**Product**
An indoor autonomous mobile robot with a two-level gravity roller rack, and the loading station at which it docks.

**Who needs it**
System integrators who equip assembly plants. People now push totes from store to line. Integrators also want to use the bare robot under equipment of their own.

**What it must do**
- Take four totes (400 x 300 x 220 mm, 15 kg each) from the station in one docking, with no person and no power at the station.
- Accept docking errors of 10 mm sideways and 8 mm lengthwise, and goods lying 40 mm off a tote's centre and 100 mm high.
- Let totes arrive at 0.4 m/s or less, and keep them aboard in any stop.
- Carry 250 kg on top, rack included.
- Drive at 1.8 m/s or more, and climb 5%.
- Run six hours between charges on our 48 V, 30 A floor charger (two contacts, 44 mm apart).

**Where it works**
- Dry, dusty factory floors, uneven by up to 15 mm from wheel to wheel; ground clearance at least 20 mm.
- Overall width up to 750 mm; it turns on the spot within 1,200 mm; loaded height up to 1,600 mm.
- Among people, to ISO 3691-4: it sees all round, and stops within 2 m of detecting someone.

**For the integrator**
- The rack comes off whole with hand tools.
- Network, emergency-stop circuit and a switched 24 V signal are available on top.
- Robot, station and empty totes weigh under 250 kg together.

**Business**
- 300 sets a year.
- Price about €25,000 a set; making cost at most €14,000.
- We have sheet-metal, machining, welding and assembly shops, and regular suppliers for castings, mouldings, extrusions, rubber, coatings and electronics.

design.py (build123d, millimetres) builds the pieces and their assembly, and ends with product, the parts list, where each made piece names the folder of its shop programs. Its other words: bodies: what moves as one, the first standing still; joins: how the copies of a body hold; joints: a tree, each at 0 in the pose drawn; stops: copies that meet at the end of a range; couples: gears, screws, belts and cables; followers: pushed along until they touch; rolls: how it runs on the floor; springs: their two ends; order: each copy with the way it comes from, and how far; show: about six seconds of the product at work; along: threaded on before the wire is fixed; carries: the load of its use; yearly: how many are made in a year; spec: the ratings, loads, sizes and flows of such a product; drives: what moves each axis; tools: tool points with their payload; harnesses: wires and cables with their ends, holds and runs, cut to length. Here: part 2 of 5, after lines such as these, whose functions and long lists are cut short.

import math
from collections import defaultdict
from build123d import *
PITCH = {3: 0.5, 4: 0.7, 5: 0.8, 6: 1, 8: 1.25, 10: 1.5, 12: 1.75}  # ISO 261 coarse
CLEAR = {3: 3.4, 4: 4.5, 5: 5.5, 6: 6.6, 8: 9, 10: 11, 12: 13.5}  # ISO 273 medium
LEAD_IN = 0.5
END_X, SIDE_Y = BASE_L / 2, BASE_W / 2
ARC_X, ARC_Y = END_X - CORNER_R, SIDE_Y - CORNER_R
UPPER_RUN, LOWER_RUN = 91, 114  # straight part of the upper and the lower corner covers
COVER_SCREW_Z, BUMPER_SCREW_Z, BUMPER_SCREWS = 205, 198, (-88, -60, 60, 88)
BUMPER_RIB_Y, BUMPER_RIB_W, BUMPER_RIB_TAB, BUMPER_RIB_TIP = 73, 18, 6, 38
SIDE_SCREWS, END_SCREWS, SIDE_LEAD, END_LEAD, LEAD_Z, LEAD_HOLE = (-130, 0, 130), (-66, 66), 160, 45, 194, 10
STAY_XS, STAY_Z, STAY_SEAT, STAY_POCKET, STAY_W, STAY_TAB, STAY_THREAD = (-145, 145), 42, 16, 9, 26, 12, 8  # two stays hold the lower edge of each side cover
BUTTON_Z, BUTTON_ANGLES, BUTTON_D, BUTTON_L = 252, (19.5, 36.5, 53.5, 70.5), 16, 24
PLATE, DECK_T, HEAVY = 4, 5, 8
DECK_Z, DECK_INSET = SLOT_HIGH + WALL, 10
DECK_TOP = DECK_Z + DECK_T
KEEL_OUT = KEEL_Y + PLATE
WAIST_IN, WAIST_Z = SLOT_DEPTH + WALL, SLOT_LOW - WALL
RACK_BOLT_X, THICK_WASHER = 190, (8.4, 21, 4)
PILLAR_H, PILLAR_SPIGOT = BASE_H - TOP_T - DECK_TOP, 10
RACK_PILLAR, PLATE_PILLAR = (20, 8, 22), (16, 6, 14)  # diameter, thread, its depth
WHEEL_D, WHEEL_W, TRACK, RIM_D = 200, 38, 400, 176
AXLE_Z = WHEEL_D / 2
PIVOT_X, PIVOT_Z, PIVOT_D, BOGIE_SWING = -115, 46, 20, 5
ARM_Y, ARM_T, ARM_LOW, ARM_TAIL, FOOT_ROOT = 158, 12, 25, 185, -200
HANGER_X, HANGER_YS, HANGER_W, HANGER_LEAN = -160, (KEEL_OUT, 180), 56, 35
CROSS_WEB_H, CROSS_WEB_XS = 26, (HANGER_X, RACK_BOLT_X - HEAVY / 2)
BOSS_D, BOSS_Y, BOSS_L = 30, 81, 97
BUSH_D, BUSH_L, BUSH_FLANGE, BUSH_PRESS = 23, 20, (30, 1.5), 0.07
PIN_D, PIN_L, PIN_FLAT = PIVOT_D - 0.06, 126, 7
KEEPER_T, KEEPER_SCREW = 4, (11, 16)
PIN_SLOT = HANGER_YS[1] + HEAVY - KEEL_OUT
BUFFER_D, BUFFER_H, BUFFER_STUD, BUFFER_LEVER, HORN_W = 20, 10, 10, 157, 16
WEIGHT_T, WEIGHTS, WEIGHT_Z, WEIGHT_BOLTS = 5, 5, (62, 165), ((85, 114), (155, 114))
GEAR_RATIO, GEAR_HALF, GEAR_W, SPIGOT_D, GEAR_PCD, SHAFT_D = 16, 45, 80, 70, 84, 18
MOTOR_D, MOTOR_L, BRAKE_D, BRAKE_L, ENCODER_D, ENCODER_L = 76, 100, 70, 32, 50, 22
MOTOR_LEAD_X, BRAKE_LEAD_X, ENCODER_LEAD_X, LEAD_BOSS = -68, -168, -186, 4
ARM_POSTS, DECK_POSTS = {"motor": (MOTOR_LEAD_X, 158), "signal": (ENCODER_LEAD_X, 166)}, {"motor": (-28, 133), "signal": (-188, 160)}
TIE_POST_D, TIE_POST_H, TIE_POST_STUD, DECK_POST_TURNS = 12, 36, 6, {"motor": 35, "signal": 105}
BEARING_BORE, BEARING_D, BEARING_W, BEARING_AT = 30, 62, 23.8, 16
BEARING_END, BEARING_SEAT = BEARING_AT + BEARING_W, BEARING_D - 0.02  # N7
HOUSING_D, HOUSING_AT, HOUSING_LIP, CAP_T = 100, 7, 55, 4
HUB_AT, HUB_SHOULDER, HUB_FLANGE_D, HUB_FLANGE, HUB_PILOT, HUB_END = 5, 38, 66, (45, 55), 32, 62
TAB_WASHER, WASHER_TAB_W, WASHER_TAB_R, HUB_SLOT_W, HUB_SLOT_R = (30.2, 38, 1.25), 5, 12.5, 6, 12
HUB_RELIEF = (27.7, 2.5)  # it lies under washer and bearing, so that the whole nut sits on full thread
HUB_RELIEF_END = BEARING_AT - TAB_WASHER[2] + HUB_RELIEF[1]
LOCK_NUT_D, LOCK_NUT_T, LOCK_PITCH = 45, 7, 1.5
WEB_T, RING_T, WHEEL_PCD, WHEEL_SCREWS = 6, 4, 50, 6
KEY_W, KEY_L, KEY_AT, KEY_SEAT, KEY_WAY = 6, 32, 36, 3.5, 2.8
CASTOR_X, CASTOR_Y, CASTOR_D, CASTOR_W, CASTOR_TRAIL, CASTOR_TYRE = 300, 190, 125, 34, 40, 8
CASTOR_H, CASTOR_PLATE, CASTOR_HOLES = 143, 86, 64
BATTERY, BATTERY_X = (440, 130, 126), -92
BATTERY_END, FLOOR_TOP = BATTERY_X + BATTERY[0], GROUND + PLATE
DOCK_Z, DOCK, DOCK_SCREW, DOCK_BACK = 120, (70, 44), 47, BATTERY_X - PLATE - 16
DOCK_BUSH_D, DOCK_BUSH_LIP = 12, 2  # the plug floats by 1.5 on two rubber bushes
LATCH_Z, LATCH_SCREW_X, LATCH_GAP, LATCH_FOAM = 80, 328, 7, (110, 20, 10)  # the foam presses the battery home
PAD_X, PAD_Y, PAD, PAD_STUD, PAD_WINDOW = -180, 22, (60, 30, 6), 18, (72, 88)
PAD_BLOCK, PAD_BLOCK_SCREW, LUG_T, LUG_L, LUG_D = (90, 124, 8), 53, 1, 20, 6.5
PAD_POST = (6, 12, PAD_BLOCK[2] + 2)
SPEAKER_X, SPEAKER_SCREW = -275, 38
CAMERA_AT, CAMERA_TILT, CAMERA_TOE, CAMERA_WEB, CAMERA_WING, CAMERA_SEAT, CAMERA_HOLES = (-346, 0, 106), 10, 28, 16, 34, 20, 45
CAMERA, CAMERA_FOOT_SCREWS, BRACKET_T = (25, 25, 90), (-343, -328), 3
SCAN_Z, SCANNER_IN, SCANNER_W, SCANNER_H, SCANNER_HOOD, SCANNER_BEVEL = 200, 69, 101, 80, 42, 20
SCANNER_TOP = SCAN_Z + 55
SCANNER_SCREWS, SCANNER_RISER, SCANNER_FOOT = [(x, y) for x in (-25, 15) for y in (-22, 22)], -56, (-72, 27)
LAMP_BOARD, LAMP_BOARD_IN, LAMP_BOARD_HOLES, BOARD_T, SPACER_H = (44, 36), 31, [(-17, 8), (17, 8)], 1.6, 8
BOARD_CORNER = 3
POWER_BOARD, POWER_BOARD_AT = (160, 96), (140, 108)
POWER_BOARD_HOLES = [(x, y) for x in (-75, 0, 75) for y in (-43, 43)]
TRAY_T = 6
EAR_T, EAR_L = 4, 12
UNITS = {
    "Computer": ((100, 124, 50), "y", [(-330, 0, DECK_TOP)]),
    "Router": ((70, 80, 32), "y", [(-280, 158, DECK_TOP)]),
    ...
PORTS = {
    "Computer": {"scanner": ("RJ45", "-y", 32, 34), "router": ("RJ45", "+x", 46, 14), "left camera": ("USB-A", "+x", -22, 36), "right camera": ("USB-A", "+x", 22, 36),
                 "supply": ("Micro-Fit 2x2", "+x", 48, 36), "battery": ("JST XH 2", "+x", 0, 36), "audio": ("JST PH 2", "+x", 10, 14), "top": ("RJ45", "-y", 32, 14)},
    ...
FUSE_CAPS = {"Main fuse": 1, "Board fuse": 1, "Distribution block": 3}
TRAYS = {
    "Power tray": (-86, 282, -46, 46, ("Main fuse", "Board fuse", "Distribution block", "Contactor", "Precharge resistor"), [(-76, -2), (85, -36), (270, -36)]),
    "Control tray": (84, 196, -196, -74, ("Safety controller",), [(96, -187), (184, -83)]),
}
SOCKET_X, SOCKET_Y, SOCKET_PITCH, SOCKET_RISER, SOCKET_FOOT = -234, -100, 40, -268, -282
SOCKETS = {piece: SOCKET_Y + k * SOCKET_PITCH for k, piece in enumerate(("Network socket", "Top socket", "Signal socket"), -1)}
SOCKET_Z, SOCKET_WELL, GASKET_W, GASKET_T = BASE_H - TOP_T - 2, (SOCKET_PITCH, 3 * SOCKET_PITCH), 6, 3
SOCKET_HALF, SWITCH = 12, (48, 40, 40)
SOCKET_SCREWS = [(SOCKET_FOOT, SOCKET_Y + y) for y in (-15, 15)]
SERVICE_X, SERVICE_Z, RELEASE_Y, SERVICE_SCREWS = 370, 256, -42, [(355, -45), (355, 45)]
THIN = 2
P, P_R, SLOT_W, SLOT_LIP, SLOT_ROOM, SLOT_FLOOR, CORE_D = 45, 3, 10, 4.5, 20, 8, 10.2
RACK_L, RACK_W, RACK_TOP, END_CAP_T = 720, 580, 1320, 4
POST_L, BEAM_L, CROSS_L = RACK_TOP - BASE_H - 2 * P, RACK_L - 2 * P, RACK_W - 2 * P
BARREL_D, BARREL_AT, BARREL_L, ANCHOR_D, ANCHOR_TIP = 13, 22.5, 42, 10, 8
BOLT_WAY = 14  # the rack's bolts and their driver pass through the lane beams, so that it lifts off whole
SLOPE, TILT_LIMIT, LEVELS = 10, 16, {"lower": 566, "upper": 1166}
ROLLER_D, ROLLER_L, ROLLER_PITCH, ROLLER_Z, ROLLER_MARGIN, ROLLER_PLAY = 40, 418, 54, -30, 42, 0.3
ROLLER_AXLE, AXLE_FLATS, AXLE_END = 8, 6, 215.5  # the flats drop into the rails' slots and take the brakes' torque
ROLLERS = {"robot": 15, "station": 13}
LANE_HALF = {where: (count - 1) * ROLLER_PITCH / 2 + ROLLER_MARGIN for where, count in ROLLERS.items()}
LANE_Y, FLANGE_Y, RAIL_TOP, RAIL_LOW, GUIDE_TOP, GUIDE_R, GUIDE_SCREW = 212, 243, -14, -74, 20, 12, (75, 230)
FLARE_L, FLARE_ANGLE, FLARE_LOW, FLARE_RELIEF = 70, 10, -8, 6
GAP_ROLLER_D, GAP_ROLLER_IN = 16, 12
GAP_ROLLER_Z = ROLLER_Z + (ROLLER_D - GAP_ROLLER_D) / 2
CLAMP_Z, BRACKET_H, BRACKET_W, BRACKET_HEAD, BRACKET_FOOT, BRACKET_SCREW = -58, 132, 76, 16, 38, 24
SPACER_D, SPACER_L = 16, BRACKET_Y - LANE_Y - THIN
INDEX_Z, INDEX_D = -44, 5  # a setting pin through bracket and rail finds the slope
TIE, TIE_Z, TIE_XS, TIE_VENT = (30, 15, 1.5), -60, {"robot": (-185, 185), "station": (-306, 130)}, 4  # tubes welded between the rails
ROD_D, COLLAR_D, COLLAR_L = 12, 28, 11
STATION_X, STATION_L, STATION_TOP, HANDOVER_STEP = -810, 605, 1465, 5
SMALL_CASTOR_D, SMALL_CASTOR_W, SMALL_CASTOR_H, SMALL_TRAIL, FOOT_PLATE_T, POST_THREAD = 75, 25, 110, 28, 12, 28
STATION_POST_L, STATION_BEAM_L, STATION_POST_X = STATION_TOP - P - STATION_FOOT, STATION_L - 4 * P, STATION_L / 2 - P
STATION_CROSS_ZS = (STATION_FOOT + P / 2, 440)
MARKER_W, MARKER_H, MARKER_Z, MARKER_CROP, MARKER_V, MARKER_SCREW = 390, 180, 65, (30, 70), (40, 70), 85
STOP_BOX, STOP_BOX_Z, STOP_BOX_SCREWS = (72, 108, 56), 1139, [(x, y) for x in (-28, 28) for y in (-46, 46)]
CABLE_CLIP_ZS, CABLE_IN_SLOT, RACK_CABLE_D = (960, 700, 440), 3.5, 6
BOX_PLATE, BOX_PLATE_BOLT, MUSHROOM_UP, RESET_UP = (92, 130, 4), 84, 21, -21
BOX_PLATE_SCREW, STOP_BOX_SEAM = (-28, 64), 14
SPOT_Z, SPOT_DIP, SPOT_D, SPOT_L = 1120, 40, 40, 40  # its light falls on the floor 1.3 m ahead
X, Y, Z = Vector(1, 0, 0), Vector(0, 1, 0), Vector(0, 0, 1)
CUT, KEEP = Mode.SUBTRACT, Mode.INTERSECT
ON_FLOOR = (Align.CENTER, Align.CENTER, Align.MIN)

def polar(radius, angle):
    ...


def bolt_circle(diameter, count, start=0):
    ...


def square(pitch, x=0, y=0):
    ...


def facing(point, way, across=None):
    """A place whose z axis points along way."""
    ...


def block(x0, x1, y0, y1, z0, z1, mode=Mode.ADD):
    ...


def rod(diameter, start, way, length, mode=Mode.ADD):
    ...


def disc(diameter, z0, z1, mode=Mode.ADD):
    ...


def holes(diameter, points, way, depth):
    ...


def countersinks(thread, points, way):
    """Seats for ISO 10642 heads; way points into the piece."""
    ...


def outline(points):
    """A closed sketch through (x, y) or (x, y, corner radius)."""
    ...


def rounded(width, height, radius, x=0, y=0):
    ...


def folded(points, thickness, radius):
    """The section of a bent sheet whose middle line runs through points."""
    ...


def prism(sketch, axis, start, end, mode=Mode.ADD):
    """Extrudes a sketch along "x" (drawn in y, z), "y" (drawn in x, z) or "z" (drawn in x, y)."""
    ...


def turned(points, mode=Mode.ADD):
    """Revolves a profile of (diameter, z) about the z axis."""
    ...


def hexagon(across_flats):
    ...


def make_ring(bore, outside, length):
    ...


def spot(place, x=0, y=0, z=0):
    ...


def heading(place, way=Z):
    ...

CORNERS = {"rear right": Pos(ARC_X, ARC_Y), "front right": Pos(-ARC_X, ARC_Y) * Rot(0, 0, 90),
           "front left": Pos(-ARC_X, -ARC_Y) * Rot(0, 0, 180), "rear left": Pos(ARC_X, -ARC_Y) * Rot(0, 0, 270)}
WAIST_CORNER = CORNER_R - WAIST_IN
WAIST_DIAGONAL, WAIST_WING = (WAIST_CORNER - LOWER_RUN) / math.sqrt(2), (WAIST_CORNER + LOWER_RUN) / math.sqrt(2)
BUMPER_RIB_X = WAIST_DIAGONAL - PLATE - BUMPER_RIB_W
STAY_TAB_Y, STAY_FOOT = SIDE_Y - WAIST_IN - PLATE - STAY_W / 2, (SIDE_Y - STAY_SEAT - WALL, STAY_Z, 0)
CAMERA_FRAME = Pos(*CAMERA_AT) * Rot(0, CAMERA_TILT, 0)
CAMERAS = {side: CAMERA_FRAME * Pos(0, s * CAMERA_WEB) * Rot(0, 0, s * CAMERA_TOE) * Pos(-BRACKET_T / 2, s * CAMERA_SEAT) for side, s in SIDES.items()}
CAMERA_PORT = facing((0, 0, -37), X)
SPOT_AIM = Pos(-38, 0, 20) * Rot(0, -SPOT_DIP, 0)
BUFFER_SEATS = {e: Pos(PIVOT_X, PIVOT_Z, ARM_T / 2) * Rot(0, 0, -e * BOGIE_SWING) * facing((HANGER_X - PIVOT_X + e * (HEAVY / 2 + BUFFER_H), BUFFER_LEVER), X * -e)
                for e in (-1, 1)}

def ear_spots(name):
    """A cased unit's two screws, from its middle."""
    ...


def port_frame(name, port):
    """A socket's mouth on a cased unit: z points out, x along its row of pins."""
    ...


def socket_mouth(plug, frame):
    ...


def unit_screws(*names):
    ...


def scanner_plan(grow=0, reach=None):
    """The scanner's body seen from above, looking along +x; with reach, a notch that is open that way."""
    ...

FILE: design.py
def make_waist_strip():
    """The back of the scanner slot along one side and behind its two corners."""
    y = SIDE_Y - WAIST_IN - PLATE / 2
    x = ARC_X - LOWER_RUN - PLATE / 2 * math.tan(math.radians(22.5))
    wing = WAIST_CORNER + LOWER_RUN - 4
    with BuildPart() as strip:
        prism(folded([(-x - wing, y - wing), (-x, y), (x, y), (x + wing, y - wing)], PLATE, 5), "z", WAIST_Z, DECK_Z)
        holes(4, [(at, y - PLATE, COVER_SCREW_Z) for at in SIDE_SCREWS], Y, 2 * PLATE)
        holes(LEAD_HOLE, [(at, y - PLATE, LEAD_Z) for at in (-SIDE_LEAD, SIDE_LEAD)], Y, 2 * PLATE)
        for corner, way in (("rear right", X + Y), ("front right", Y - X)):
            holes(4, [spot(CORNERS[corner] * Rot(0, 0, 45), WAIST_DIAGONAL + 1, at, BUMPER_SCREW_Z) for at in BUMPER_SCREWS], -way, 2 * PLATE)
    return strip.part


def make_end_strip():
    with BuildPart() as strip:
        half = ARC_Y - LOWER_RUN - 1
        block(-half, half, WAIST_Z, DECK_Z, 0, PLATE)
        holes(4, [(at, COVER_SCREW_Z) for at in END_SCREWS], Z, PLATE)
        holes(LEAD_HOLE, [(at, LEAD_Z) for at in (-END_LEAD, END_LEAD)], Z, PLATE)
    return strip.part


def make_pivot_hanger():
    rise, knee, head, half, leg = DECK_Z - PIVOT_Z, AXLE_Z - PIVOT_Z, HANGER_X - PIVOT_X, HANGER_W / 2, Rot(0, 0, HANGER_LEAN)
    with BuildPart() as hanger:
        prism(outline([polar(-PIVOT_D, HANGER_LEAN), polar(PIVOT_D, HANGER_LEAN), (head + half, knee + 24, 60), (head + half, rise), (head - half, rise),
                       (head - PIVOT_D, knee, 40)]), "z", 0, HEAVY)
        disc(2 * PIVOT_D, 0, HEAVY)
        disc(PIVOT_D, 0, HEAVY, CUT)
        block(head - HEAVY / 2 - 0.15, head + HEAVY / 2 + 0.15, rise - CROSS_WEB_H, rise, 0, HEAVY, CUT)
        holes(5, [spot(leg, s * KEEPER_SCREW[0], KEEPER_SCREW[1]) for s in (-1, 1)], Z, HEAVY)
    return hanger.part


def make_cross_web():
    """It ties the waist strip to the keel, over a bogie's hangers or beside a rear rack pillar."""
    with BuildPart() as web:
        block(KEEL_OUT, SIDE_Y - WAIST_IN - PLATE, DECK_Z - CROSS_WEB_H, DECK_Z, -HEAVY / 2, HEAVY / 2)
    return web.part


def make_hanger_gusset():
    root, top = HANGER_YS[1] + HEAVY, DECK_Z - CROSS_WEB_H
    with BuildPart() as gusset:
        prism(outline([(root, top), (root, AXLE_Z), (root + 8, AXLE_Z), (root + 36, top - 8), (root + 36, top)]), "z", -HEAVY / 2, HEAVY / 2)
    return gusset.part


def stay_blank():
    """It hangs from deck and waist strip beside a drive wheel, and the side cover is screwed to its foot."""
    back, face = SIDE_Y - WAIST_IN - PLATE, STAY_FOOT[0]
    with BuildPart() as stay:
        prism(outline([(back - STAY_W, DECK_Z), (back - STAY_W, WAIST_Z - 8, 20), (face - 14, STAY_Z - 8, 3), (face, STAY_Z - 8, 2), (face, STAY_Z + 10, 4),
                       (back, WAIST_Z - 4, 8), (back, DECK_Z)]), "z", -HEAVY / 2, HEAVY / 2)
        block(STAY_TAB_Y - STAY_TAB / 2, STAY_TAB_Y + STAY_TAB / 2, DECK_Z, DECK_TOP - 0.5, -HEAVY / 2, HEAVY / 2)
    return stay.part


def make_skirt_stay():
    core, drilled = 4 - PITCH[4], STAY_THREAD + 4
    with BuildPart() as stay:
        add(stay_blank())
        holes(4, [STAY_FOOT], -X, STAY_THREAD)
        holes(core, [STAY_FOOT], -X, drilled)
        with Locations(facing(Vector(STAY_FOOT) - X * drilled, -X)):
            Cone(core / 2, 0, 0.3 * core, align=ON_FLOOR, mode=CUT)
    return stay.part


def make_bumper_rib():
    """It reaches out under the waist strip, and the bumper lies on it."""
    back = BUMPER_RIB_X + BUMPER_RIB_W
    with BuildPart() as rib:
        prism(outline([(BUMPER_RIB_X, DECK_Z), (BUMPER_RIB_X, WAIST_Z - BUMPER_RIB_W, 8), (BUMPER_RIB_TIP, WAIST_Z - 8, 3), (BUMPER_RIB_TIP, WAIST_Z, 3),
                       (back, WAIST_Z), (back, DECK_Z)]), "z", 0, PLATE)
        block(BUMPER_RIB_X, BUMPER_RIB_X + BUMPER_RIB_TAB, DECK_Z, DECK_TOP - 0.5, 0, PLATE)
    return rib.part


def castor_seat(reach):
    """A plate over a castor that runs on to x = reach."""
    half = CASTOR_PLATE / 2
    with BuildPart() as seat:
        prism(outline([(-half, -half, 10), (reach, -half), (reach, half), (-half, half, 10)]), "z", 0, HEAVY)
        holes(8, square(CASTOR_HOLES), Z, HEAVY)
    return seat.part


def make_castor_shelf():
    return castor_seat(CASTOR_Y - KEEL_OUT)


def make_castor_rib():
    low = CASTOR_H + HEAVY
    with BuildPart() as rib:
        prism(outline([(KEEL_OUT, low), (CASTOR_Y + 36, low), (CASTOR_Y + 36, low + 8), (CASTOR_Y - 20, low + 18),
                       (112, WAIST_Z - 3, 4), (112, DECK_Z), (KEEL_OUT, DECK_Z)]), "z", -HEAVY / 2, HEAVY / 2)
    return rib.part


def pillar(diameter, thread, depth):
    with BuildPart() as post:
        disc(diameter, 0, PILLAR_H)
        disc(PILLAR_SPIGOT - 0.3, 0.5 - DECK_T, 0)
        chamfer(post.edges().group_by(Axis.Z)[0], LEAD_IN)
        disc(thread, PILLAR_H - depth, PILLAR_H, CUT)
        disc(thread - PITCH[thread], PILLAR_H - depth - 4, PILLAR_H, CUT)
    return post.part


def make_rack_pillar():
    return pillar(*RACK_PILLAR)


def make_plate_pillar():
    return pillar(*PLATE_PILLAR)


# ---------------------------------------------------------------- bogies and drives
def make_bogie_arm():
    """Two horns straddle the cross web and carry the buffers."""
    seat = CASTOR_H + HEAVY
    front, rear = ([tuple(spot(place, up, 0, back))[:2] for up, back in ((-BUFFER_D / 2, -HORN_W), (BUFFER_D / 2, -HORN_W), (BUFFER_D / 2, 0), (-BUFFER_D, 0))]
                   for place in BUFFER_SEATS.values())
    with BuildPart() as arm:
        prism(outline([(-250, seat), (FOOT_ROOT, seat), (FOOT_ROOT, CASTOR_H - 4, 6), (PIVOT_X - 22, ARM_LOW, 20), (PIVOT_X + 20, ARM_LOW, 30), (-45, 46, 40), (36, 46, 30),
                       (62, 84, 20), (ARM_TAIL, 84, 8), (ARM_TAIL, 144, 8), (62, 144, 30), (20, 156, 30), (-100, 172, 20), *rear, *front[::-1], (-250, seat + 6)]), "z", 0, ARM_T)
        prism(rounded(72, 56, 16, -108, 112), "z", 0, ARM_T, CUT)
        holes(SPIGOT_D, [(0, AXLE_Z)], Z, ARM_T)
        chamfer(arm.edges(Select.LAST).filter_by(GeomType.CIRCLE), LEAD_IN)
        holes(BOSS_D + 0.3, [(PIVOT_X, PIVOT_Z)], Z, ARM_T)
        holes(CLEAR[8], [(x, AXLE_Z + z) for x, z in bolt_circle(GEAR_PCD, 4, 45)], Z, ARM_T)
        holes(10, WEIGHT_BOLTS, Z, ARM_T)
        holes(4, ARM_POSTS.values(), Z, ARM_T)
        for place in BUFFER_SEATS.values():
            holes(6, [place.position], heading(place, -Z), HORN_W)
    return arm.part


def make_bogie_foot():
    return castor_seat(CASTOR_X + FOOT_ROOT)


def make_pivot_boss():
    with BuildPart() as boss:
        add(make_ring(BUSH_D, BOSS_D, BOSS_L))
        chamfer(boss.edges().filter_by(GeomType.CIRCLE), LEAD_IN)
    return boss.part


def make_pivot_bush():
    with BuildPart() as bush:
        disc(BUSH_D + BUSH_PRESS, -BUSH_L, 0)
        disc(BUSH_FLANGE[0], 0, BUSH_FLANGE[1])
        disc(PIVOT_D, -BUSH_L, BUSH_FLANGE[1], CUT)
    return bush.part


def make_pivot_pin():
    with BuildPart() as pin:
        disc(PIN_D, 0, PIN_L)
        chamfer(pin.edges().filter_by(GeomType.CIRCLE), 2 * LEAD_IN)
        block(PIN_FLAT, PIVOT_D, -PIVOT_D, PIVOT_D, PIN_SLOT - 0.5, PIN_SLOT + KEEPER_T + 0.5, CUT)
    return pin.part


def make_pin_keeper():
    with BuildPart() as keeper:
        prism(rounded(40, 18, 3, 0, PIN_FLAT + 9.1), "z", 0, KEEPER_T)
        holes(CLEAR[5], [(s * KEEPER_SCREW[0], KEEPER_SCREW[1]) for s in (-1, 1)], Z, KEEPER_T)
    return keeper.part


def make_bogie_buffer():
    with BuildPart() as buffer:
        disc(BUFFER_D, 0, BUFFER_H)
        disc(6, -BUFFER_STUD, 0)
    return buffer.part


def make_traction_weight():
    low, high = WEIGHT_Z
    clear = GEAR_HALF + 4
    with BuildPart() as weight:
        prism(outline([(clear, low, 4), (ARM_TAIL, low, 8), (ARM_TAIL, high, 8), (20, high, 4), (20, AXLE_Z + clear, 4), (clear, AXLE_Z + clear, 5)]), "z", 0, WEIGHT_T)
        holes(CLEAR[10], WEIGHT_BOLTS, Z, WEIGHT_T)
    return weight.part


def make_gearbox():
    with BuildPart() as case:
        prism(rounded(2 * GEAR_HALF, 2 * GEAR_HALF, 6), "z", -GEAR_W, 0)
        disc(SPIGOT_D - 0.04, 0, 4)
        disc(74, -64, -22, CUT)
        disc(25.1, -74, 4, CUT)
        holes(16, [(-GEAR_HALF, 0, -GEAR_W / 2)], X, 12)
        holes(8, bolt_circle(GEAR_PCD, 4, 45), -Z, 18)
    return case.part


def key_shape():
    with BuildSketch() as sketch:
        with Locations((0, KEY_AT)):
            SlotOverall(KEY_L, KEY_W, rotation=90)
    return sketch.sketch


def make_gearbox_output():
    with BuildPart() as shaft:
        turned([(0, -73.9), (25, -73.9), (25, -62), (70, -62), (70, -48), (40, -48), (40, -54), (25, -54), (25, 4), (SHAFT_D - 0.03, 4),
                (SHAFT_D - 0.03, 56), (SHAFT_D - 2, 57), (0, 57)])
        prism(key_shape(), "x", SHAFT_D / 2 - KEY_SEAT, SHAFT_D, CUT)
    return shaft.part


def make_shaft_key():
    with BuildPart() as key:
        prism(key_shape(), "x", SHAFT_D / 2 - KEY_SEAT, SHAFT_D / 2 - KEY_SEAT + KEY_W)
    return key.part


def motor_can(diameter, start, length, room, lead_x):
    """A housing on the motor's axis, from the gearbox forward, with a boss for its lead."""
    with BuildPart() as can:
        disc(diameter, start, start + length)
        chamfer(can.edges().filter_by(GeomType.CIRCLE), 1)
        rod(14, (0, 0, -lead_x - GEAR_HALF), X, diameter / 2 + LEAD_BOSS)
        disc(room[0], start + room[1], start + room[2], CUT)
        disc(12.1, start, min(start + length, MOTOR_L + BRAKE_L + 14), CUT)
    return can.part


def make_motor_stator():
    return motor_can(MOTOR_D, 0, MOTOR_L, (41, 14, MOTOR_L - 14), MOTOR_LEAD_X)


def make_motor_brake():
    return motor_can(BRAKE_D, MOTOR_L, BRAKE_L, (56, 4, 10.4), BRAKE_LEAD_X)


def make_motor_encoder():
    return motor_can(ENCODER_D, MOTOR_L + BRAKE_L, ENCODER_L, (40, 4, 16), ENCODER_LEAD_X)


def make_motor_rotor():
    with BuildPart() as rotor:
        disc(12, -10, MOTOR_L + BRAKE_L + 12)
        turned([(0, -26), (12, -26), (15, -10), (0, -10)])  # hypoid pinion
        disc(40, 15, MOTOR_L - 15)  # magnets
        disc(54, MOTOR_L + 4.2, MOTOR_L + 10.2)  # brake disc
        disc(34, MOTOR_L + BRAKE_L + 9, MOTOR_L + BRAKE_L + 11)  # code wheel
    return rotor.part


def make_bearing_housing():
    spigot = SPIGOT_D - 0.04
    with BuildPart() as housing:
        turned([(HOUSING_LIP, HOUSING_AT), (spigot - 1, HOUSING_AT), (spigot, HOUSING_AT + LEAD_IN), (spigot, ARM_T), (HOUSING_D, ARM_T), (HOUSING_D, BEARING_END),
                (BEARING_SEAT + 1, BEARING_END), (BEARING_SEAT, BEARING_END - LEAD_IN), (BEARING_SEAT, BEARING_AT), (HOUSING_LIP, BEARING_AT)])
        holes(CLEAR[8], bolt_circle(GEAR_PCD, 4, 45), Z, BEARING_END)
    return housing.part


def make_bearing_outer():
    with BuildPart() as ring:
        turned([(52, 0), (BEARING_D, 0, 1), (BEARING_D, BEARING_W, 1), (52, BEARING_W), (52, BEARING_W - 1), (40.1, BEARING_W - 1), (40.1, 1), (52, 1)])
    return ring.part


def make_bearing_inner():
    with BuildPart() as ring:
        turned([(BEARING_BORE, 0, 1), (40, 0), (40, BEARING_W), (BEARING_BORE, BEARING_W, 1)])
    return ring.part


def make_bearing_cap():
    with BuildPart() as cap:
        add(make_ring(HOUSING_LIP, HOUSING_D, CAP_T))
        holes(CLEAR[8], bolt_circle(GEAR_PCD, 4, 45), Z, CAP_T)
    return cap.part


def make_wheel_hub():
    seat, pilot, relief_end = BEARING_BORE + 0.01, HUB_PILOT - 0.05, HUB_RELIEF_END
    with BuildPart() as hub:
        turned([(SHAFT_D, HUB_AT + LEAD_IN), (SHAFT_D + 1, HUB_AT), (BEARING_BORE - 2, HUB_AT), (BEARING_BORE, HUB_AT + 1), (BEARING_BORE, relief_end - HUB_RELIEF[1]),
                (HUB_RELIEF[0], relief_end - HUB_RELIEF[1]), (HUB_RELIEF[0], relief_end), (seat, relief_end), (seat, BEARING_END), (HUB_SHOULDER, BEARING_END),
                (HUB_SHOULDER, HUB_FLANGE[0]), (HUB_FLANGE_D, HUB_FLANGE[0]), (HUB_FLANGE_D, HUB_FLANGE[1]), (pilot, HUB_FLANGE[1]),
                (pilot, HUB_END - 1), (pilot - 2, HUB_END), (SHAFT_D, HUB_END)])
        block(0, SHAFT_D / 2 + KEY_WAY, -KEY_W / 2, KEY_W / 2, HUB_AT, HUB_END, CUT)
        with BuildSketch(Plane.YZ.offset(-HUB_SLOT_R)):  # for the washer's inner tab
            SlotCenterPoint((0, 0), (0, BEARING_AT), HUB_SLOT_W)
        extrude(amount=-HUB_SLOT_W, mode=CUT)
        holes(6, [(x, y, HUB_FLANGE[0]) for x, y in bolt_circle(WHEEL_PCD, WHEEL_SCREWS)], Z, HUB_FLANGE[1] - HUB_FLANGE[0])
    return hub.part


def make_lock_nut():
    with BuildPart() as nut:
        turned([(BEARING_BORE, 0), (LOCK_NUT_D, 0), (LOCK_NUT_D, LOCK_NUT_T - 2), (HUB_SHOULDER, LOCK_NUT_T), (BEARING_BORE, LOCK_NUT_T)])
        with PolarLocations(LOCK_NUT_D / 2, 4):
            Box(4, 5, 2 * LOCK_NUT_T, mode=CUT)
    return nut.part


def make_tab_washer():
    """DIN 5406 MB6: its inner tab lies in the hub's slot, and one outer tab is bent into a slot of the nut."""
    bore, outside, thickness = TAB_WASHER
    bent = LOCK_NUT_D / 2 - 1.8
    with BuildPart() as washer:
        add(make_ring(*TAB_WASHER))
        block(-bore / 2 - 1, -WASHER_TAB_R, -WASHER_TAB_W / 2, WASHER_TAB_W / 2, 0, thickness)
        with PolarLocations(outside / 2 + 2, 12, 360 / 13, 360 * 12 / 13):
            Box(7, 4, thickness, align=ON_FLOOR)
        block(outside / 2 - 1, bent + thickness, -2, 2, 0, thickness)
        block(bent, bent + thickness, -2, 2, -4, 0)
    return washer.part


def make_drive_wheel():
    web, half = ARM_Y + HUB_FLANGE[1] - TRACK / 2, WHEEL_W / 2
    with BuildPart() as wheel:
        turned([(HUB_PILOT, web + 1), (HUB_PILOT + 2, web), (RIM_D - 14, web, 4), (RIM_D - 12, -half), (RIM_D, -half), (RIM_D, half), (HUB_PILOT, web + WEB_T)])
        holes(CLEAR[6], bolt_circle(WHEEL_PCD, WHEEL_SCREWS), Z, half)
        holes(28, bolt_circle(112, WHEEL_SCREWS, 30), Z, half)
    return wheel.part

def make_tyre(rim, diameter, width):
    with BuildPart() as tyre:
        turned([(rim, -width / 2), (diameter, -width / 2, 4), (diameter, width / 2, 4), (rim, width / 2)])
    return tyre.part


def make_wheel_ring():
    with BuildPart() as ring:
        add(make_ring(HUB_PILOT + 1, HUB_FLANGE_D, RING_T))
        holes(CLEAR[6], bolt_circle(WHEEL_PCD, WHEEL_SCREWS), Z, RING_T)
    return ring.part


# ---------------------------------------------------------------- castors (origin on the floor under the swivel)
def make_castor_plate():
    with BuildPart() as plate:
        prism(rounded(CASTOR_PLATE, CASTOR_PLATE, 10), "z", CASTOR_H - 4, CASTOR_H)
        disc(66, CASTOR_H - 9, CASTOR_H - 4)
        disc(40.1, CASTOR_H - 9, CASTOR_H - 1, CUT)
        holes(CLEAR[8], square(CASTOR_HOLES), Z, CASTOR_H)
    return plate.part


def castor_fork(top, wheel, width, trail, race, kingpin):
    inner, axle = width / 2 + 3, wheel / 2
    with BuildPart() as fork:
        prism(outline([(-race / 2 + 4, top - 3), (trail - 12, axle - 12, 8), (trail + 14, axle - 12, 8), (race / 2 + 4, top - 3)]), "y", -inner - 3, inner + 3)
        block(-wheel, wheel, -inner, inner, 0, top - 6, CUT)
        disc(race, top - 6, top)
        disc(kingpin, top, top + 7.9)
        rod(12, (trail, -inner - 4.5, axle), Y, 2 * inner + 9)
    return fork.part


def make_castor_fork():
    return castor_fork(CASTOR_H - 9, CASTOR_D, CASTOR_W, CASTOR_TRAIL, 66, 40)


def make_castor_wheel():
    rim, half = CASTOR_D - 2 * CASTOR_TYRE, CASTOR_W / 2
    face = [(12.1, half + 2.9), (34, half + 2.9), (38, half - 6), (rim - 14, half - 6), (rim - 8, half), (rim, half)]
    with BuildPart() as wheel:
        turned([(d, -z) for d, z in face] + face[::-1])
    return wheel.part


def make_small_castor_stem():
    with BuildPart() as stem:
        disc(44, SMALL_CASTOR_H - 12, SMALL_CASTOR_H - 4)
        prism(hexagon(24), "z", SMALL_CASTOR_H - 4, SMALL_CASTOR_H)
        disc(12, SMALL_CASTOR_H, SMALL_CASTOR_H + 35)
        disc(20.1, SMALL_CASTOR_H - 12, SMALL_CASTOR_H - 4, CUT)
    return stem.part


def make_small_castor_fork():
    return castor_fork(SMALL_CASTOR_H - 12, SMALL_CASTOR_D, SMALL_CASTOR_W, SMALL_TRAIL, 44, 20)


def make_braked_castor_fork():
    top = SMALL_CASTOR_H - 16.5
    with BuildPart() as fork:
        add(make_small_castor_fork())
        prism(folded([(20, top), (42, top), (56, top - 10), (70, top - 10)], 3, 3), "y", -15, 15)  # the lock's pedal, one with the fork
    return fork.part


def make_small_castor_wheel():
    half = SMALL_CASTOR_W / 2
    face = [(12.1, half + 2.9), (24, half + 2.9), (28, half - 3), (52, half - 3), (56, half), (SMALL_CASTOR_D, half, 7)]
    with BuildPart() as wheel:
        turned([(p[0], -p[1], *p[2:]) for p in face] + face[::-1])
    return wheel.part


# ---------------------------------------------------------------- electrics
def make_battery():
    length, width, height = BATTERY
    with BuildPart() as battery:
        prism(rounded(width, height, 6, 0, height / 2), "x", 0, length)
        prism(rounded(DOCK[0] + 0.4, DOCK[1] + 0.4, 3, 0, DOCK_Z - FLOOR_TOP), "x", 0, 14, CUT)
        prism(folded([(length - 1, -45), (length + 18, -45), (length + 18, 45), (length - 1, 45)], 6, 4), "z", 96, 110)  # handle
        holes(14, [(0, s * DOCK_SCREW, DOCK_Z - FLOOR_TOP) for s in (-1, 1)], X, 6)  # room for the plug's screws
        holes(22, [(length, 0, 78)], -X, 14)  # socket for the charging cable
    return battery.part


def make_battery_plug():
    with BuildPart() as plug:
        prism(rounded(*DOCK, 3), "x", DOCK_BACK - BATTERY_X, 14)
        chamfer(plug.edges().group_by(Axis.X)[-1], 2.5)  # finds the battery, which has 2 of play on each side
        prism(rounded(2 * DOCK_SCREW + 22, DOCK[1] + 12, 5), "x", -PLATE - EAR_T, -PLATE)
        holes(DOCK_BUSH_D, [(-PLATE, s * DOCK_SCREW, 0) for s in (-1, 1)], -X, EAR_T)
    return plug.part


def make_plug_bush():
    with BuildPart() as bush:  # its steel sleeve is one with it
        turned([(CLEAR[4], -EAR_T), (DOCK_BUSH_D, -EAR_T), (DOCK_BUSH_D, 0), (DOCK_BUSH_D + 4, 0), (DOCK_BUSH_D + 4, DOCK_BUSH_LIP), (CLEAR[4], DOCK_BUSH_LIP)])
    return bush.part


def make_latch_foam():
    with BuildPart() as foam:
        Box(*LATCH_FOAM, align=ON_FLOOR)
    return foam.part


def make_battery_latch():
    x, y = BATTERY_END + LATCH_GAP + THIN / 2, KEEL_OUT + THIN / 2
    with BuildPart() as latch:
        prism(folded([(LATCH_SCREW_X - 10, -y), (x, -y), (x, y), (LATCH_SCREW_X - 10, y)], THIN, THIN), "z", -12, 12)
        holes(CLEAR[4], [(LATCH_SCREW_X, -y - THIN, 0)], Y, 2 * (y + THIN))
    return latch.part


def make_charging_pad():
    with BuildPart() as pad:
        Box(*PAD, align=ON_FLOOR)
        holes(CLEAR[5], [(-PAD_STUD, 0), (PAD_STUD, 0)], Z, PAD[2])
        countersinks(5, [(-PAD_STUD, 0), (PAD_STUD, 0)], Z)
    return pad.part


def pad_plate():
    with BuildPart() as plate:
        prism(rounded(*PAD_BLOCK[:2], 6), "z", 0, PAD_BLOCK[2])
        holes(CLEAR[4], [(0, -PAD_BLOCK_SCREW), (0, PAD_BLOCK_SCREW)], Z, PAD_BLOCK[2])
    return plate.part


def make_pad_block():
    with BuildPart() as carrier:
        add(pad_plate())
        holes(CLEAR[5], [(-PAD_STUD, -PAD_Y), (-PAD_STUD, PAD_Y)], Z, PAD_BLOCK[2])
        holes(PAD_POST[1] + 0.4, [(PAD_STUD, -PAD_Y), (PAD_STUD, PAD_Y)], Z, PAD_BLOCK[2])
    return carrier.part


def make_pad_frame():
    """It shrouds the pads, which lie 6 above the keel's underside."""
    with BuildPart() as frame:
        add(pad_plate())
        with Locations((0, -PAD_Y), (0, PAD_Y)):
            Box(PAD[0] + 1, PAD[1] + 1, PAD_BLOCK[2], align=ON_FLOOR, mode=CUT)
    return frame.part


def make_pad_post():
    return make_ring(*PAD_POST)


def make_cable_lug():
    with BuildPart() as lug:
        disc(10, 0, LUG_T)
        block(0, LUG_L / 2 + 2, -2.5, 2.5, 0, LUG_T)
        rod(LUG_D, (LUG_L / 2, 0, LUG_D / 2 + 0.2), X, LUG_L / 2)
        disc(5.3, 0, LUG_T, CUT)
    return lug.part


def make_loudspeaker():
    with BuildPart() as speaker:
        prism(rounded(16, 2 * SPEAKER_SCREW + 12, 5), "z", 0, EAR_T)
        turned([(0, 0), (64, 0), (64, 5), (36, 18), (36, 28), (0, 28)])
        turned([(0, 0), (54, 0), (16, 12), (0, 12)], CUT)
        holes(CLEAR[4], [(0, -SPEAKER_SCREW), (0, SPEAKER_SCREW)], Z, EAR_T)
    return speaker.part


def make_camera_bracket():
    tip_y, tip_x = polar(CAMERA_WING, CAMERA_TOE)
    wings = folded([(-tip_x, -CAMERA_WEB - tip_y), (0, -CAMERA_WEB), (0, CAMERA_WEB), (-tip_x, CAMERA_WEB + tip_y)], BRACKET_T, 4)
    foot_z = FLOOR_TOP + BRACKET_T / 2
    heel = CAMERA_AT[0] - (CAMERA_AT[2] - foot_z) * math.tan(math.radians(CAMERA_TILT))
    with BuildPart() as bracket:
        extrude(CAMERA_FRAME * wings, amount=CAMERA_HOLES / 2 + 7, both=True)
        prism(folded([CAMERA_AT[::2], (heel, foot_z), (CAMERA_FOOT_SCREWS[1] + 9, foot_z)], BRACKET_T, 4), "y", -12, 12)
        holes(CLEAR[4], [(x, 0, FLOOR_TOP) for x in CAMERA_FOOT_SCREWS], Z, BRACKET_T)
        with Locations(*[place * facing((0, 0, s * CAMERA_HOLES / 2), X) for place in CAMERAS.values() for s in (-1, 1)]):
            Cylinder(CLEAR[3] / 2, 3 * BRACKET_T, mode=CUT)
    return bracket.part


def make_depth_camera():
    depth, width, height = CAMERA
    with BuildPart() as camera:
        prism(rounded(width, height, 8), "x", -depth, 0)
        holes(9, [(-depth, 0, z) for z in (-30, -8, 20, 33)], X, 1)
        holes(3, [(0, 0, s * CAMERA_HOLES / 2) for s in (-1, 1)], -X, 7)
        socket_mouth("USB-C", CAMERA_PORT)
    return camera.part


def make_laser_scanner():
    """It hangs head down; its origin lies on its mounting face."""
    neck = SCANNER_HOOD - SCANNER_H
    with BuildPart() as scanner:
        prism(scanner_plan(), "z", neck, 0)
        turned([(0, -SCANNER_H), (68, -SCANNER_H, 4), (86, neck), (0, neck)])
        holes(5, SCANNER_SCREWS, -Z, 9)
    return scanner.part


def make_scanner_bracket():
    foot, top = DECK_TOP - SCANNER_TOP + BRACKET_T / 2, BRACKET_T / 2
    with BuildPart() as bracket:
        prism(folded([(SCANNER_FOOT[0] - 9, foot), (SCANNER_RISER, foot), (SCANNER_RISER, top), (26, top)], BRACKET_T, 4), "y", -37, 37)
        block(2 * SCANNER_RISER, -40, -17, 17, 2 * foot, BRACKET_T, CUT)  # the leads pass between the legs
        holes(CLEAR[5], SCANNER_SCREWS, Z, BRACKET_T)
        holes(CLEAR[5], [(SCANNER_FOOT[0], s * SCANNER_FOOT[1]) for s in (-1, 1)], -Z, SCANNER_H)
    return bracket.part


def make_unit(name):
    """A cased electric unit with two screw ears; those that run warm have fins."""
    (length, width, height), axis, _ = UNITS[name]
    with BuildPart() as unit:
        prism(rounded(length, width, 3), "z", 0, height)
        chamfer(unit.edges().group_by(Axis.Z)[-1], 1)
        prism(rounded(length + 2 * EAR_L, 14, 3) if axis == "x" else rounded(14, width + 2 * EAR_L, 3), "z", 0, EAR_T)
        holes(CLEAR[4], ear_spots(name), Z, EAR_T)
        for port, (plug, *_) in PORTS[name].items():
            socket_mouth(plug, port_frame(name, port))
        if name in ("Computer", "Motor controller"):
            with Locations((0, 0, height)), GridLocations(0, 8, 1, width // 8 - 3):
                Box(length - 40, 4, 8, mode=CUT)
        if name in FUSE_CAPS:
            with Locations((0, 0, height)), GridLocations(15, 0, FUSE_CAPS[name], 1):
                Cylinder(6, 5, align=ON_FLOOR)
    return unit.part


def tray(name):
    x0, x1, y0, y1, units, screws = TRAYS[name]
    with BuildPart() as plate:
        prism(rounded(x1 - x0, y1 - y0, 5, (x0 + x1) / 2, (y0 + y1) / 2), "z", 0, TRAY_T)
        holes(4, unit_screws(*units), Z, TRAY_T)
        holes(CLEAR[4], screws, Z, TRAY_T)
    return plate.part


def make_power_tray():
    return tray("Power tray")


def make_control_tray():
    return tray("Control tray")


def circuit_board(size, screws):
    with BuildPart() as board:
        Box(*size, BOARD_T, align=ON_FLOOR)
        chamfer(board.edges().filter_by(Axis.Z), BOARD_CORNER)
        holes(3.2, screws, Z, BOARD_T)
    return board.part


def make_power_board():
    return circuit_board(POWER_BOARD, POWER_BOARD_HOLES)


def make_lamp_board():
    return circuit_board(LAMP_BOARD, LAMP_BOARD_HOLES)


def make_proximity_sensor():
    """It hangs under the deck and looks out and down through the scanner slot."""
    with BuildPart() as sensor:
        prism(outline([(3, 0), (3, -10), (15, -10), (21, -4), (21, 0)]), "x", -21, 21)
        holes(3, LAMP_BOARD_HOLES, -Z, 8)
        holes(5, [(x, 18.5, -7.5) for x in (-4, 4)], Z - Y, 1.5)
    return sensor.part


def make_socket_bracket():
    foot, top = DECK_TOP + THIN / 2, SOCKET_Z - THIN / 2
    with BuildPart() as bracket:
        prism(folded([(SOCKET_FOOT - 7, foot), (SOCKET_RISER, foot), (SOCKET_RISER, top), (SOCKET_X, top)], THIN, THIN), "y", SOCKET_Y - 34, SOCKET_Y + 34)
        prism(rounded(*(size + 2 * GASKET_W + 2 for size in SOCKET_WELL), 6, SOCKET_X, SOCKET_Y), "z", SOCKET_Z - THIN, SOCKET_Z)
        holes(12.3, [(SOCKET_X, y, SOCKET_Z) for y in SOCKETS.values()], -Z, THIN)
        holes(CLEAR[4], [(*p, DECK_TOP) for p in SOCKET_SCREWS], Z, THIN)
    return bracket.part


def make_socket_gasket():
    with BuildPart() as gasket:
        prism(rounded(*(size + 2 * GASKET_W for size in SOCKET_WELL), 12 + GASKET_W), "z", 0, GASKET_T)
        prism(rounded(*SOCKET_WELL, 12), "z", 0, GASKET_T, CUT)
    return gasket.part


def make_socket_cap():
    with BuildPart() as cap:
        turned([(12, -7), (16, -7), (16, 2, 1), (0, 2), (0, 0), (12, 0)])
    return cap.part


def make_top_socket():
    """M12 panel socket to IEC 61076-2-101; its poles and coding are left undrawn."""
    with BuildPart() as socket:
        disc(12, -THIN, SOCKET_HALF)
        disc(17, -SOCKET_HALF, -THIN)
        disc(8.2, 3, SOCKET_HALF, CUT)
    return socket.part


def make_service_panel():
    x, foot = SERVICE_X - THIN / 2, DECK_TOP + THIN / 2
    with BuildPart() as panel:
        prism(folded([(SERVICE_SCREWS[0][0] - 8, foot), (x, foot), (x, SERVICE_Z + 24)], THIN, THIN), "y", -60, 60)
        holes(22.5, [(SERVICE_X, 0, SERVICE_Z)], -X, THIN)
        holes(BUTTON_D + 0.3, [(SERVICE_X, RELEASE_Y, SERVICE_Z)], -X, THIN)
        holes(CLEAR[4], [(*p, DECK_TOP) for p in SERVICE_SCREWS], Z, THIN)
    return panel.part


def make_battery_switch():
    with BuildPart() as switch:
        prism(rounded(*SWITCH[:2], 4), "z", -THIN - SWITCH[2], -THIN)
        disc(22, -THIN, 8)
        block(-3, 3, -10, 10, 8, 22)
    return switch.part


def make_button(key=False):
    with BuildPart() as button:
        turned([(0, -BUTTON_L), (BUTTON_D, -BUTTON_L), (BUTTON_D, 0), (BUTTON_D + 5, 0), (BUTTON_D + 3, 2.5), (BUTTON_D, 2.5), (BUTTON_D - 1, 4), (0, 4)])
        if key:
            prism(rounded(18, 18, 5, 0, 12), "x", -1, 1)
    return button.part


def make_edge_guard(size):
    """A rubber lining for an opening in the deck."""
    with BuildPart() as guard:
        prism(rounded(*size, 16), "z", -DECK_T - 1, 0)
        prism(rounded(size[0] + 6, size[1] + 6, 19), "z", 0, 1.5)
        prism(rounded(size[0] + 1.4, size[1] + 1.4, 16.7), "z", -DECK_T - 1.5, -DECK_T)
        prism(rounded(size[0] - 4, size[1] - 4, 14), "z", -DECK_T - 1.5, 1.5, CUT)
    return guard.part


def make_tie_post():
    """The tie passes through its head along y."""
    with BuildPart() as post:
        disc(TIE_POST_D, 0, TIE_POST_H)
        disc(4, -TIE_POST_STUD, 0)
        block(-2.5, 2.5, -TIE_POST_D, TIE_POST_D, TIE_POST_H - 4.5, TIE_POST_H - 2, CUT)
    return post.part


def make_grommet(sheet):
    with BuildPart() as grommet:
        turned([(LEAD_HOLE + d, z) for d, z in ((-2.4, 1.5), (3, 1.5), (3, 0), (0, 0), (0, -sheet), (1, -sheet), (-1, -sheet - 1.5), (-2.4, -sheet - 1.5))])
    return grommet.part


# ---------------------------------------------------------------- stop box and warning spot
def make_box_plate():
    half, straight, tip = BOX_PLATE[0] / 2, BOX_PLATE[1] / 2, BOX_PLATE_BOLT + 22
    with BuildPart() as plate:
        prism(outline([(0, -tip, 10), (half, -straight + 8, 16), (half, straight - 8, 16), (0, tip, 10), (-half, straight - 8, 16), (-half, -straight + 8, 16)]), "z", 0, BOX_PLATE[2])
        holes(CLEAR[8], [(0, -BOX_PLATE_BOLT), (0, BOX_PLATE_BOLT)], Z, BOX_PLATE[2])
        holes(4, STOP_BOX_SCREWS, Z, BOX_PLATE[2])
        holes(5, [BOX_PLATE_SCREW], Z, BOX_PLATE[2])
    return plate.part


def make_stop_box():
    width, height, depth = STOP_BOX
    with BuildPart() as box:
        prism(rounded(width, height, 6), "z", 0, depth)
        fillet(box.edges().group_by(Axis.Z)[-1], 2)
        prism(rounded(width + 2, height + 2, 7) - rounded(width - 1.2, height - 1.2, 5.4), "z", STOP_BOX_SEAM - 0.8, STOP_BOX_SEAM, CUT)  # seam between base and lid
        prism(rounded(width - 26, height - 8, 3), "z", 3, depth - 4, CUT)
        holes(CLEAR[4], STOP_BOX_SCREWS, Z, depth)
        holes(8, [(*p, depth) for p in STOP_BOX_SCREWS], -Z, 10)
        holes(22, [(0, MUSHROOM_UP, depth), (0, RESET_UP, depth)], -Z, 4)
        holes(16, [(0, -height / 2, 24)], Y, 4)
    return box.part


def make_stop_button():
    with BuildPart() as button:
        turned([(0, -40), (22, -40), (22, 0), (30, 0), (30, 10), (24, 12), (24, 18), (40, 20), (40, 30, 5), (0, 33)])
    return button.part


def make_reset_button():
    with BuildPart() as button:
        turned([(0, -40), (22, -40), (22, 0), (30, 0), (29, 9), (23, 9), (23, 7), (21, 7), (21, 10), (0, 10)])
    return button.part


def make_cable_gland():
    with BuildPart() as gland:
        turned([(6.2, -8), (16, -8), (16, 0), (15.2, 3.5), (15.2, 5.5), (21.2, 5.5), (21.2, 19), (15.2, 25), (6.2, 25)])
        prism(hexagon(19), "z", 0, 3.5)
        disc(6.2, 0, 3.5, CUT)
    return gland.part


def make_spot_lamp():
    """Its foot lies on z = 0, and +x points up the post."""
    with BuildPart() as lamp:
        prism(rounded(60, 24, 6, -18), "z", 0, EAR_T)
        block(-46, -34, -8, 8, 0, 24)
        rod(SPOT_D, SPOT_AIM.position, heading(SPOT_AIM), SPOT_L)
        holes(CLEAR[8], [(0, 0)], Z, EAR_T)
    return lamp.part


def make_spot_lens():
    with BuildPart() as lens:
        turned([(0, SPOT_L), (SPOT_D - 6, SPOT_L), (SPOT_D - 6, SPOT_L + 4, 3), (0, SPOT_L + 4)])
    return lens.part


def make_cable_clip():
    """It snaps into the slot, which runs along z; +y points into the profile."""
    flank = [(6, -1), (6, 0), (4.9, 0), (4.9, SLOT_LIP), (5.4, SLOT_LIP), (4.4, 8)]
    with BuildPart() as clip:
        prism(outline(flank + [(-x, y) for x, y in flank[::-1]]), "z", -6, 6)
        rod(RACK_CABLE_D, (0, CABLE_IN_SLOT, -6), Z, 12, CUT)
        block(-2, 2, CABLE_IN_SLOT, 8, -6, 6, CUT)
    return clip.part


# ---------------------------------------------------------------- profiles and their fittings
def profile_section(cells=1):
    """45 x 45, or 45 x 90 with its long side along x."""
    half, neck, room = P / 2, SLOT_W / 2, SLOT_ROOM / 2
    flank = [(SLOT_FLOOR, SLOT_FLOOR - 2), (room + 2, room), (half - SLOT_LIP, room), (half - SLOT_LIP, neck), (half - 0.8, neck), (half + 0.2, neck + 1)]
    slot = outline(flank + [(x, -y) for x, y in flank[::-1]])
    waist = [(half - SLOT_FLOOR, SLOT_FLOOR - 2), (half - room - 2, room), (half - room - 2, half - 2.5)]
    waist = [(x, -y) for x, y in waist[::-1]] + waist
    hollow = outline(waist + [(-x, y) for x, y in waist[::-1]])
    cores = [(k - (cells - 1) / 2) * P for k in range(cells)]
    with BuildSketch() as section:
        RectangleRounded(cells * P, P, P_R)
        with Locations(Pos(cores[-1], 0), Pos(cores[0], 0) * Rot(0, 0, 180), *[Pos(x, 0) * Rot(0, 0, turn) for x in cores for turn in (90, 270)]):
            add(slot, mode=CUT)
        with Locations(*[(x, 0) for x in cores]):
            Circle(CORE_D / 2, mode=CUT)
        with GridLocations(cells * P - 12.5, P - 12.5, 2, 2):
            Rectangle(8.5, 8.5, mode=CUT)
        if cells == 2:
            add(hollow, mode=CUT)
    return section.sketch


def member(length, connectors=True):
    """A length of 45 x 45 along z, cross-drilled along y for a quick connector at each end."""
    with BuildPart() as profile:
        prism(profile_section(), "z", 0, length)
        if connectors:
            holes(BARREL_D, [(0, -P / 2, z) for z in (BARREL_AT, length - BARREL_AT)], Y, P)
    return profile.part


def make_bottom_rail():
    with BuildPart() as rail:
        add(member(RACK_L, False))
        holes(CLEAR[8], [(-P / 2, 0, RACK_L / 2 + s * RACK_BOLT_X) for s in (-1, 1)], X, P)
    return rail.part


def make_top_rail():
    return member(RACK_L, False)


def make_rack_post():
    return member(POST_L)


def make_lane_beam():
    with BuildPart() as beam:
        add(member(BEAM_L))
        holes(BOLT_WAY, [(-P / 2, 0, BEAM_L / 2 + s * RACK_BOLT_X) for s in (-1, 1)], X, P)
    return beam.part


def make_cross_member():
    return member(CROSS_L)


def make_station_top_rail():
    return member(STATION_L, False)


def make_station_beam():
    return member(STATION_BEAM_L)


def make_station_post():
    with BuildPart() as post:
        prism(profile_section(2), "z", 0, STATION_POST_L)
        holes(BARREL_D, [(s * P / 2, -P / 2, STATION_POST_L - BARREL_AT) for s in (-1, 1)], Y, P)
        holes(12, [(-P / 2, 0), (P / 2, 0)], Z, POST_THREAD)
    return post.part


def make_foot_plate():
    with BuildPart() as plate:
        Box(2 * P, P, FOOT_PLATE_T, align=ON_FLOOR)
        holes(CLEAR[12], [(-P / 2, 0), (P / 2, 0)], Z, FOOT_PLATE_T)
        countersinks(12, [(-P / 2, 0)], Z)
    return plate.part


def make_connector_barrel():
    with BuildPart() as barrel:
        rod(BARREL_D - 0.1, (0, -BARREL_L / 2, BARREL_AT), Y, BARREL_L)
        disc(ANCHOR_TIP, 0, P, CUT)
        for s in (-1, 1):
            prism(Pos(0, BARREL_AT) * hexagon(4), "y", s * BARREL_L / 2 - 3, s * BARREL_L / 2 + 3, CUT)
    return barrel.part


def make_connector_anchor():
    """Its hammer head lies along y, across the slot of the other profile."""
    with BuildPart() as anchor:
        disc(ANCHOR_TIP, -SLOT_LIP, BARREL_AT + 10)
        disc(ANCHOR_D, 0, BARREL_AT - BARREL_D / 2 - 1)
        block(-4.8, 4.8, 0.2 - SLOT_ROOM / 2, SLOT_ROOM / 2 - 0.2, -SLOT_LIP - 5, -SLOT_LIP)
        block(-4.8, 4.8, 0.1 - SLOT_W / 2, SLOT_W / 2 - 0.1, -SLOT_LIP, -0.5)
    return anchor.part


def make_slot_nut():
    """Its origin lies on the profile's face, and the slot runs along x."""
    flank = [(6, -13), (9.6, -9.5), (9.6, -SLOT_LIP), (4.8, -SLOT_LIP), (4.8, -1)]
    with BuildPart() as nut:
        prism(outline(flank + [(-y, z) for y, z in flank[::-1]]), "x", -10, 10)
        disc(8, -13, 0, CUT)
    return nut.part


def make_end_cap():
    with BuildPart() as cap:
        prism(rounded(P, P, P_R), "z", 0, END_CAP_T)
        chamfer(cap.edges().group_by(Axis.Z)[-1], 1)
        disc(CORE_D - 0.8, -13, 0)
        for z in (-12, -8, -4):  # barbs, drawn as the bore squeezes them
            turned([(0, z), (CORE_D - 0.8, z), (CORE_D + 0.08, z + 1), (CORE_D + 0.08, z + 3), (0, z + 3)])
    return cap.part


def make_docking_marker():
    """A plain sheet with cropped upper corners. The scanners know the station by the V in its middle."""
    half, back, top = MARKER_W / 2, THIN / 2, MARKER_Z + MARKER_H
    line = [(back, -half), (back, -MARKER_V[1]), (back + MARKER_V[0], 0), (back, MARKER_V[1]), (back, half)]
    side = [(half, MARKER_Z, 3), (half, top - MARKER_CROP[1]), (half - MARKER_CROP[0], top, 3)]
    with BuildPart() as marker:
        prism(folded(line, THIN, THIN), "z", MARKER_Z, top)
        prism(outline(side + [(-y, *rest) for y, *rest in side[::-1]]), "x", 0, 2 * MARKER_V[0], KEEP)
        holes(CLEAR[8], [(0, s * MARKER_SCREW, STATION_CROSS_ZS[0]) for s in (-1, 1)], X, THIN)
    return marker.part


# ---------------------------------------------------------------- lanes
def roller_xs(where):
    return [(k - (ROLLERS[where] - 1) / 2) * ROLLER_PITCH for k in range(ROLLERS[where])]


def guide_screws(where):
    return [(e * (LANE_HALF[where] - GUIDE_SCREW[0]), GUIDE_SCREW[1], RAIL_TOP + THIN) for e in (-1, 1)]


def lane_rail(where):
    """A channel whose slots and holes are alike at both ends."""
    half, web, top, low = LANE_HALF[where], LANE_Y + THIN / 2, RAIL_TOP - THIN / 2, RAIL_LOW + THIN / 2
    with BuildPart() as rail:
        prism(folded([(FLANGE_Y, low), (web, low), (web, top), (FLANGE_Y, top)], THIN, THIN), "x", -half, half)
        ends = [(e * (half - GAP_ROLLER_IN), LANE_Y, GAP_ROLLER_Z - AXLE_FLATS / 2) for e in (-1, 1)]
        with Locations(*ends, *[(x, LANE_Y, ROLLER_Z - ROLLER_AXLE / 2) for x in roller_xs(where)]):  # open slots, which the guide covers
            Box(AXLE_FLATS + 0.3, 12, ROLLER_D, align=ON_FLOOR, mode=CUT)
        holes(INDEX_D, [(0, LANE_Y, INDEX_Z)], Y, THIN)
        holes(CLEAR[8], [(0, LANE_Y, CLAMP_Z)], Y, THIN)
        holes(CLEAR[5], guide_screws(where), -Z, 2 * THIN)
    return rail.part


def lane_guide(where):
    half, web, low = LANE_HALF[where], LANE_Y + THIN / 2, RAIL_TOP + THIN / 2
    with BuildPart() as guide:
        prism(folded([(FLANGE_Y, low), (web, low), (web, GUIDE_TOP)], THIN, THIN), "x", -half, half)
        fillet(guide.edges().filter_by(Axis.Y).group_by(Axis.Z)[-1], GUIDE_R)
        holes(8.3, [(0, LANE_Y, 0)], Y, THIN)
        holes(CLEAR[5], guide_screws(where), -Z, THIN)
    return guide.part


def make_lane_rail():
    return lane_rail("robot")


def make_station_rail():
    return lane_rail("station")


def make_lane_guide():
    """The robot's right guide. A slit frees its flared nose from the flange, which runs on flat over the rollers' slots."""
    nose, web, bend_end = -LANE_HALF["robot"], LANE_Y + THIN / 2, LANE_Y + 2 * THIN
    root, slit, (run, out) = nose + FLARE_L, nose + FLARE_L + FLARE_RELIEF, polar(FLARE_L, FLARE_ANGLE)
    tip = (root - run, web + out)
    with BuildPart() as guide:
        add(lane_guide("robot"))
        block(nose, slit, LANE_Y, bend_end, RAIL_TOP, GUIDE_TOP, CUT)
        block(nose, slit - THIN, LANE_Y, bend_end, RAIL_TOP, RAIL_TOP + THIN)
        holes(THIN, [(slit - THIN / 2, bend_end, RAIL_TOP)], Z, THIN)  # the bend's relief
        prism(folded([tip, (root, web), (slit, web)], THIN, THIN), "z", FLARE_LOW, GUIDE_TOP)
        for corner, radius in (((*tip, GUIDE_TOP), GUIDE_R), ((*tip, FLARE_LOW), THIN), ((slit, web, FLARE_LOW), THIN / 2)):
            fillet(guide.edges().sort_by_distance(corner)[0], radius)
    return guide.part


def make_left_lane_guide():
    with BuildPart() as guide:
        mirror(make_lane_guide(), about=Plane.XZ)
    return guide.part


def make_station_guide():
    return lane_guide("station")


def make_lane_bracket():
    """Its origin lies on the pivot, on the face toward the lane."""
    foot = PLATE / 2 - BRACKET_H
    with BuildPart() as bracket:
        prism(folded([(BRACKET_FOOT, foot), (PLATE / 2, foot), (PLATE / 2, BRACKET_HEAD)], PLATE, 5), "x", -BRACKET_W / 2, BRACKET_W / 2)
        fillet(bracket.edges().filter_by(Axis.Y).group_by(Axis.Z)[-1], 24)
        with BuildSketch(Plane.XZ):
            Circle(8.3 / 2)
            with BuildLine(mode=Mode.PRIVATE):
                swing = CenterArc((0, 0), -CLAMP_Z, -90 - TILT_LIMIT, 2 * TILT_LIMIT)
            SlotArc(swing, 8.4)
            with Locations(*[polar(-INDEX_Z, e * SLOPE - 90) for e in (-1, 1)]):
                Circle(INDEX_D / 2)
        extrude(amount=-PLATE, mode=CUT)
        holes(CLEAR[8], [(s * BRACKET_SCREW, P / 2, -BRACKET_H) for s in (-1, 1)], Z, PLATE)
    return bracket.part


def make_lane_spacer():
    return make_ring(CLEAR[8], SPACER_D, SPACER_L)


def make_lane_tie():
    width, height, wall = TIE
    with BuildPart() as tie:
        prism(rounded(width, height, 2 * wall), "y", -LANE_Y, LANE_Y)
        prism(rounded(width - 2 * wall, height - 2 * wall, wall), "y", -LANE_Y, LANE_Y, CUT)
        holes(TIE_VENT, [(0, 0, -height / 2)], Z, wall)  # lets the air out as it is welded
    return tie.part


def make_clamp_collar():
    with BuildPart() as collar:
        add(make_ring(ROD_D, COLLAR_D, COLLAR_L))
        block(0, COLLAR_D, -0.8, 0.8, 0, COLLAR_L, CUT)
        holes(7.5, [(10, 4, COLLAR_L / 2)], Y, COLLAR_D)
        rod(4, (10, -2, COLLAR_L / 2), Y, 4)  # its screw, one with the ring
        rod(7, (10, 4, COLLAR_L / 2), Y, 4)
    return collar.part


def make_coil_spring(wire, outside, length):
    return make_ring(outside - 2 * wire, outside, length)


def make_roller(diameter, axle=ROLLER_AXLE, length=ROLLER_L):
    half = length / 2
    end = [(diameter - 3, half - 14), (axle + 0.1, half - 14), (axle + 0.1, half), (diameter - 3, half), (diameter, half - 1.5)]
    with BuildPart() as roller:
        turned(end + [(d, -z) for d, z in end[::-1]])
    return roller.part
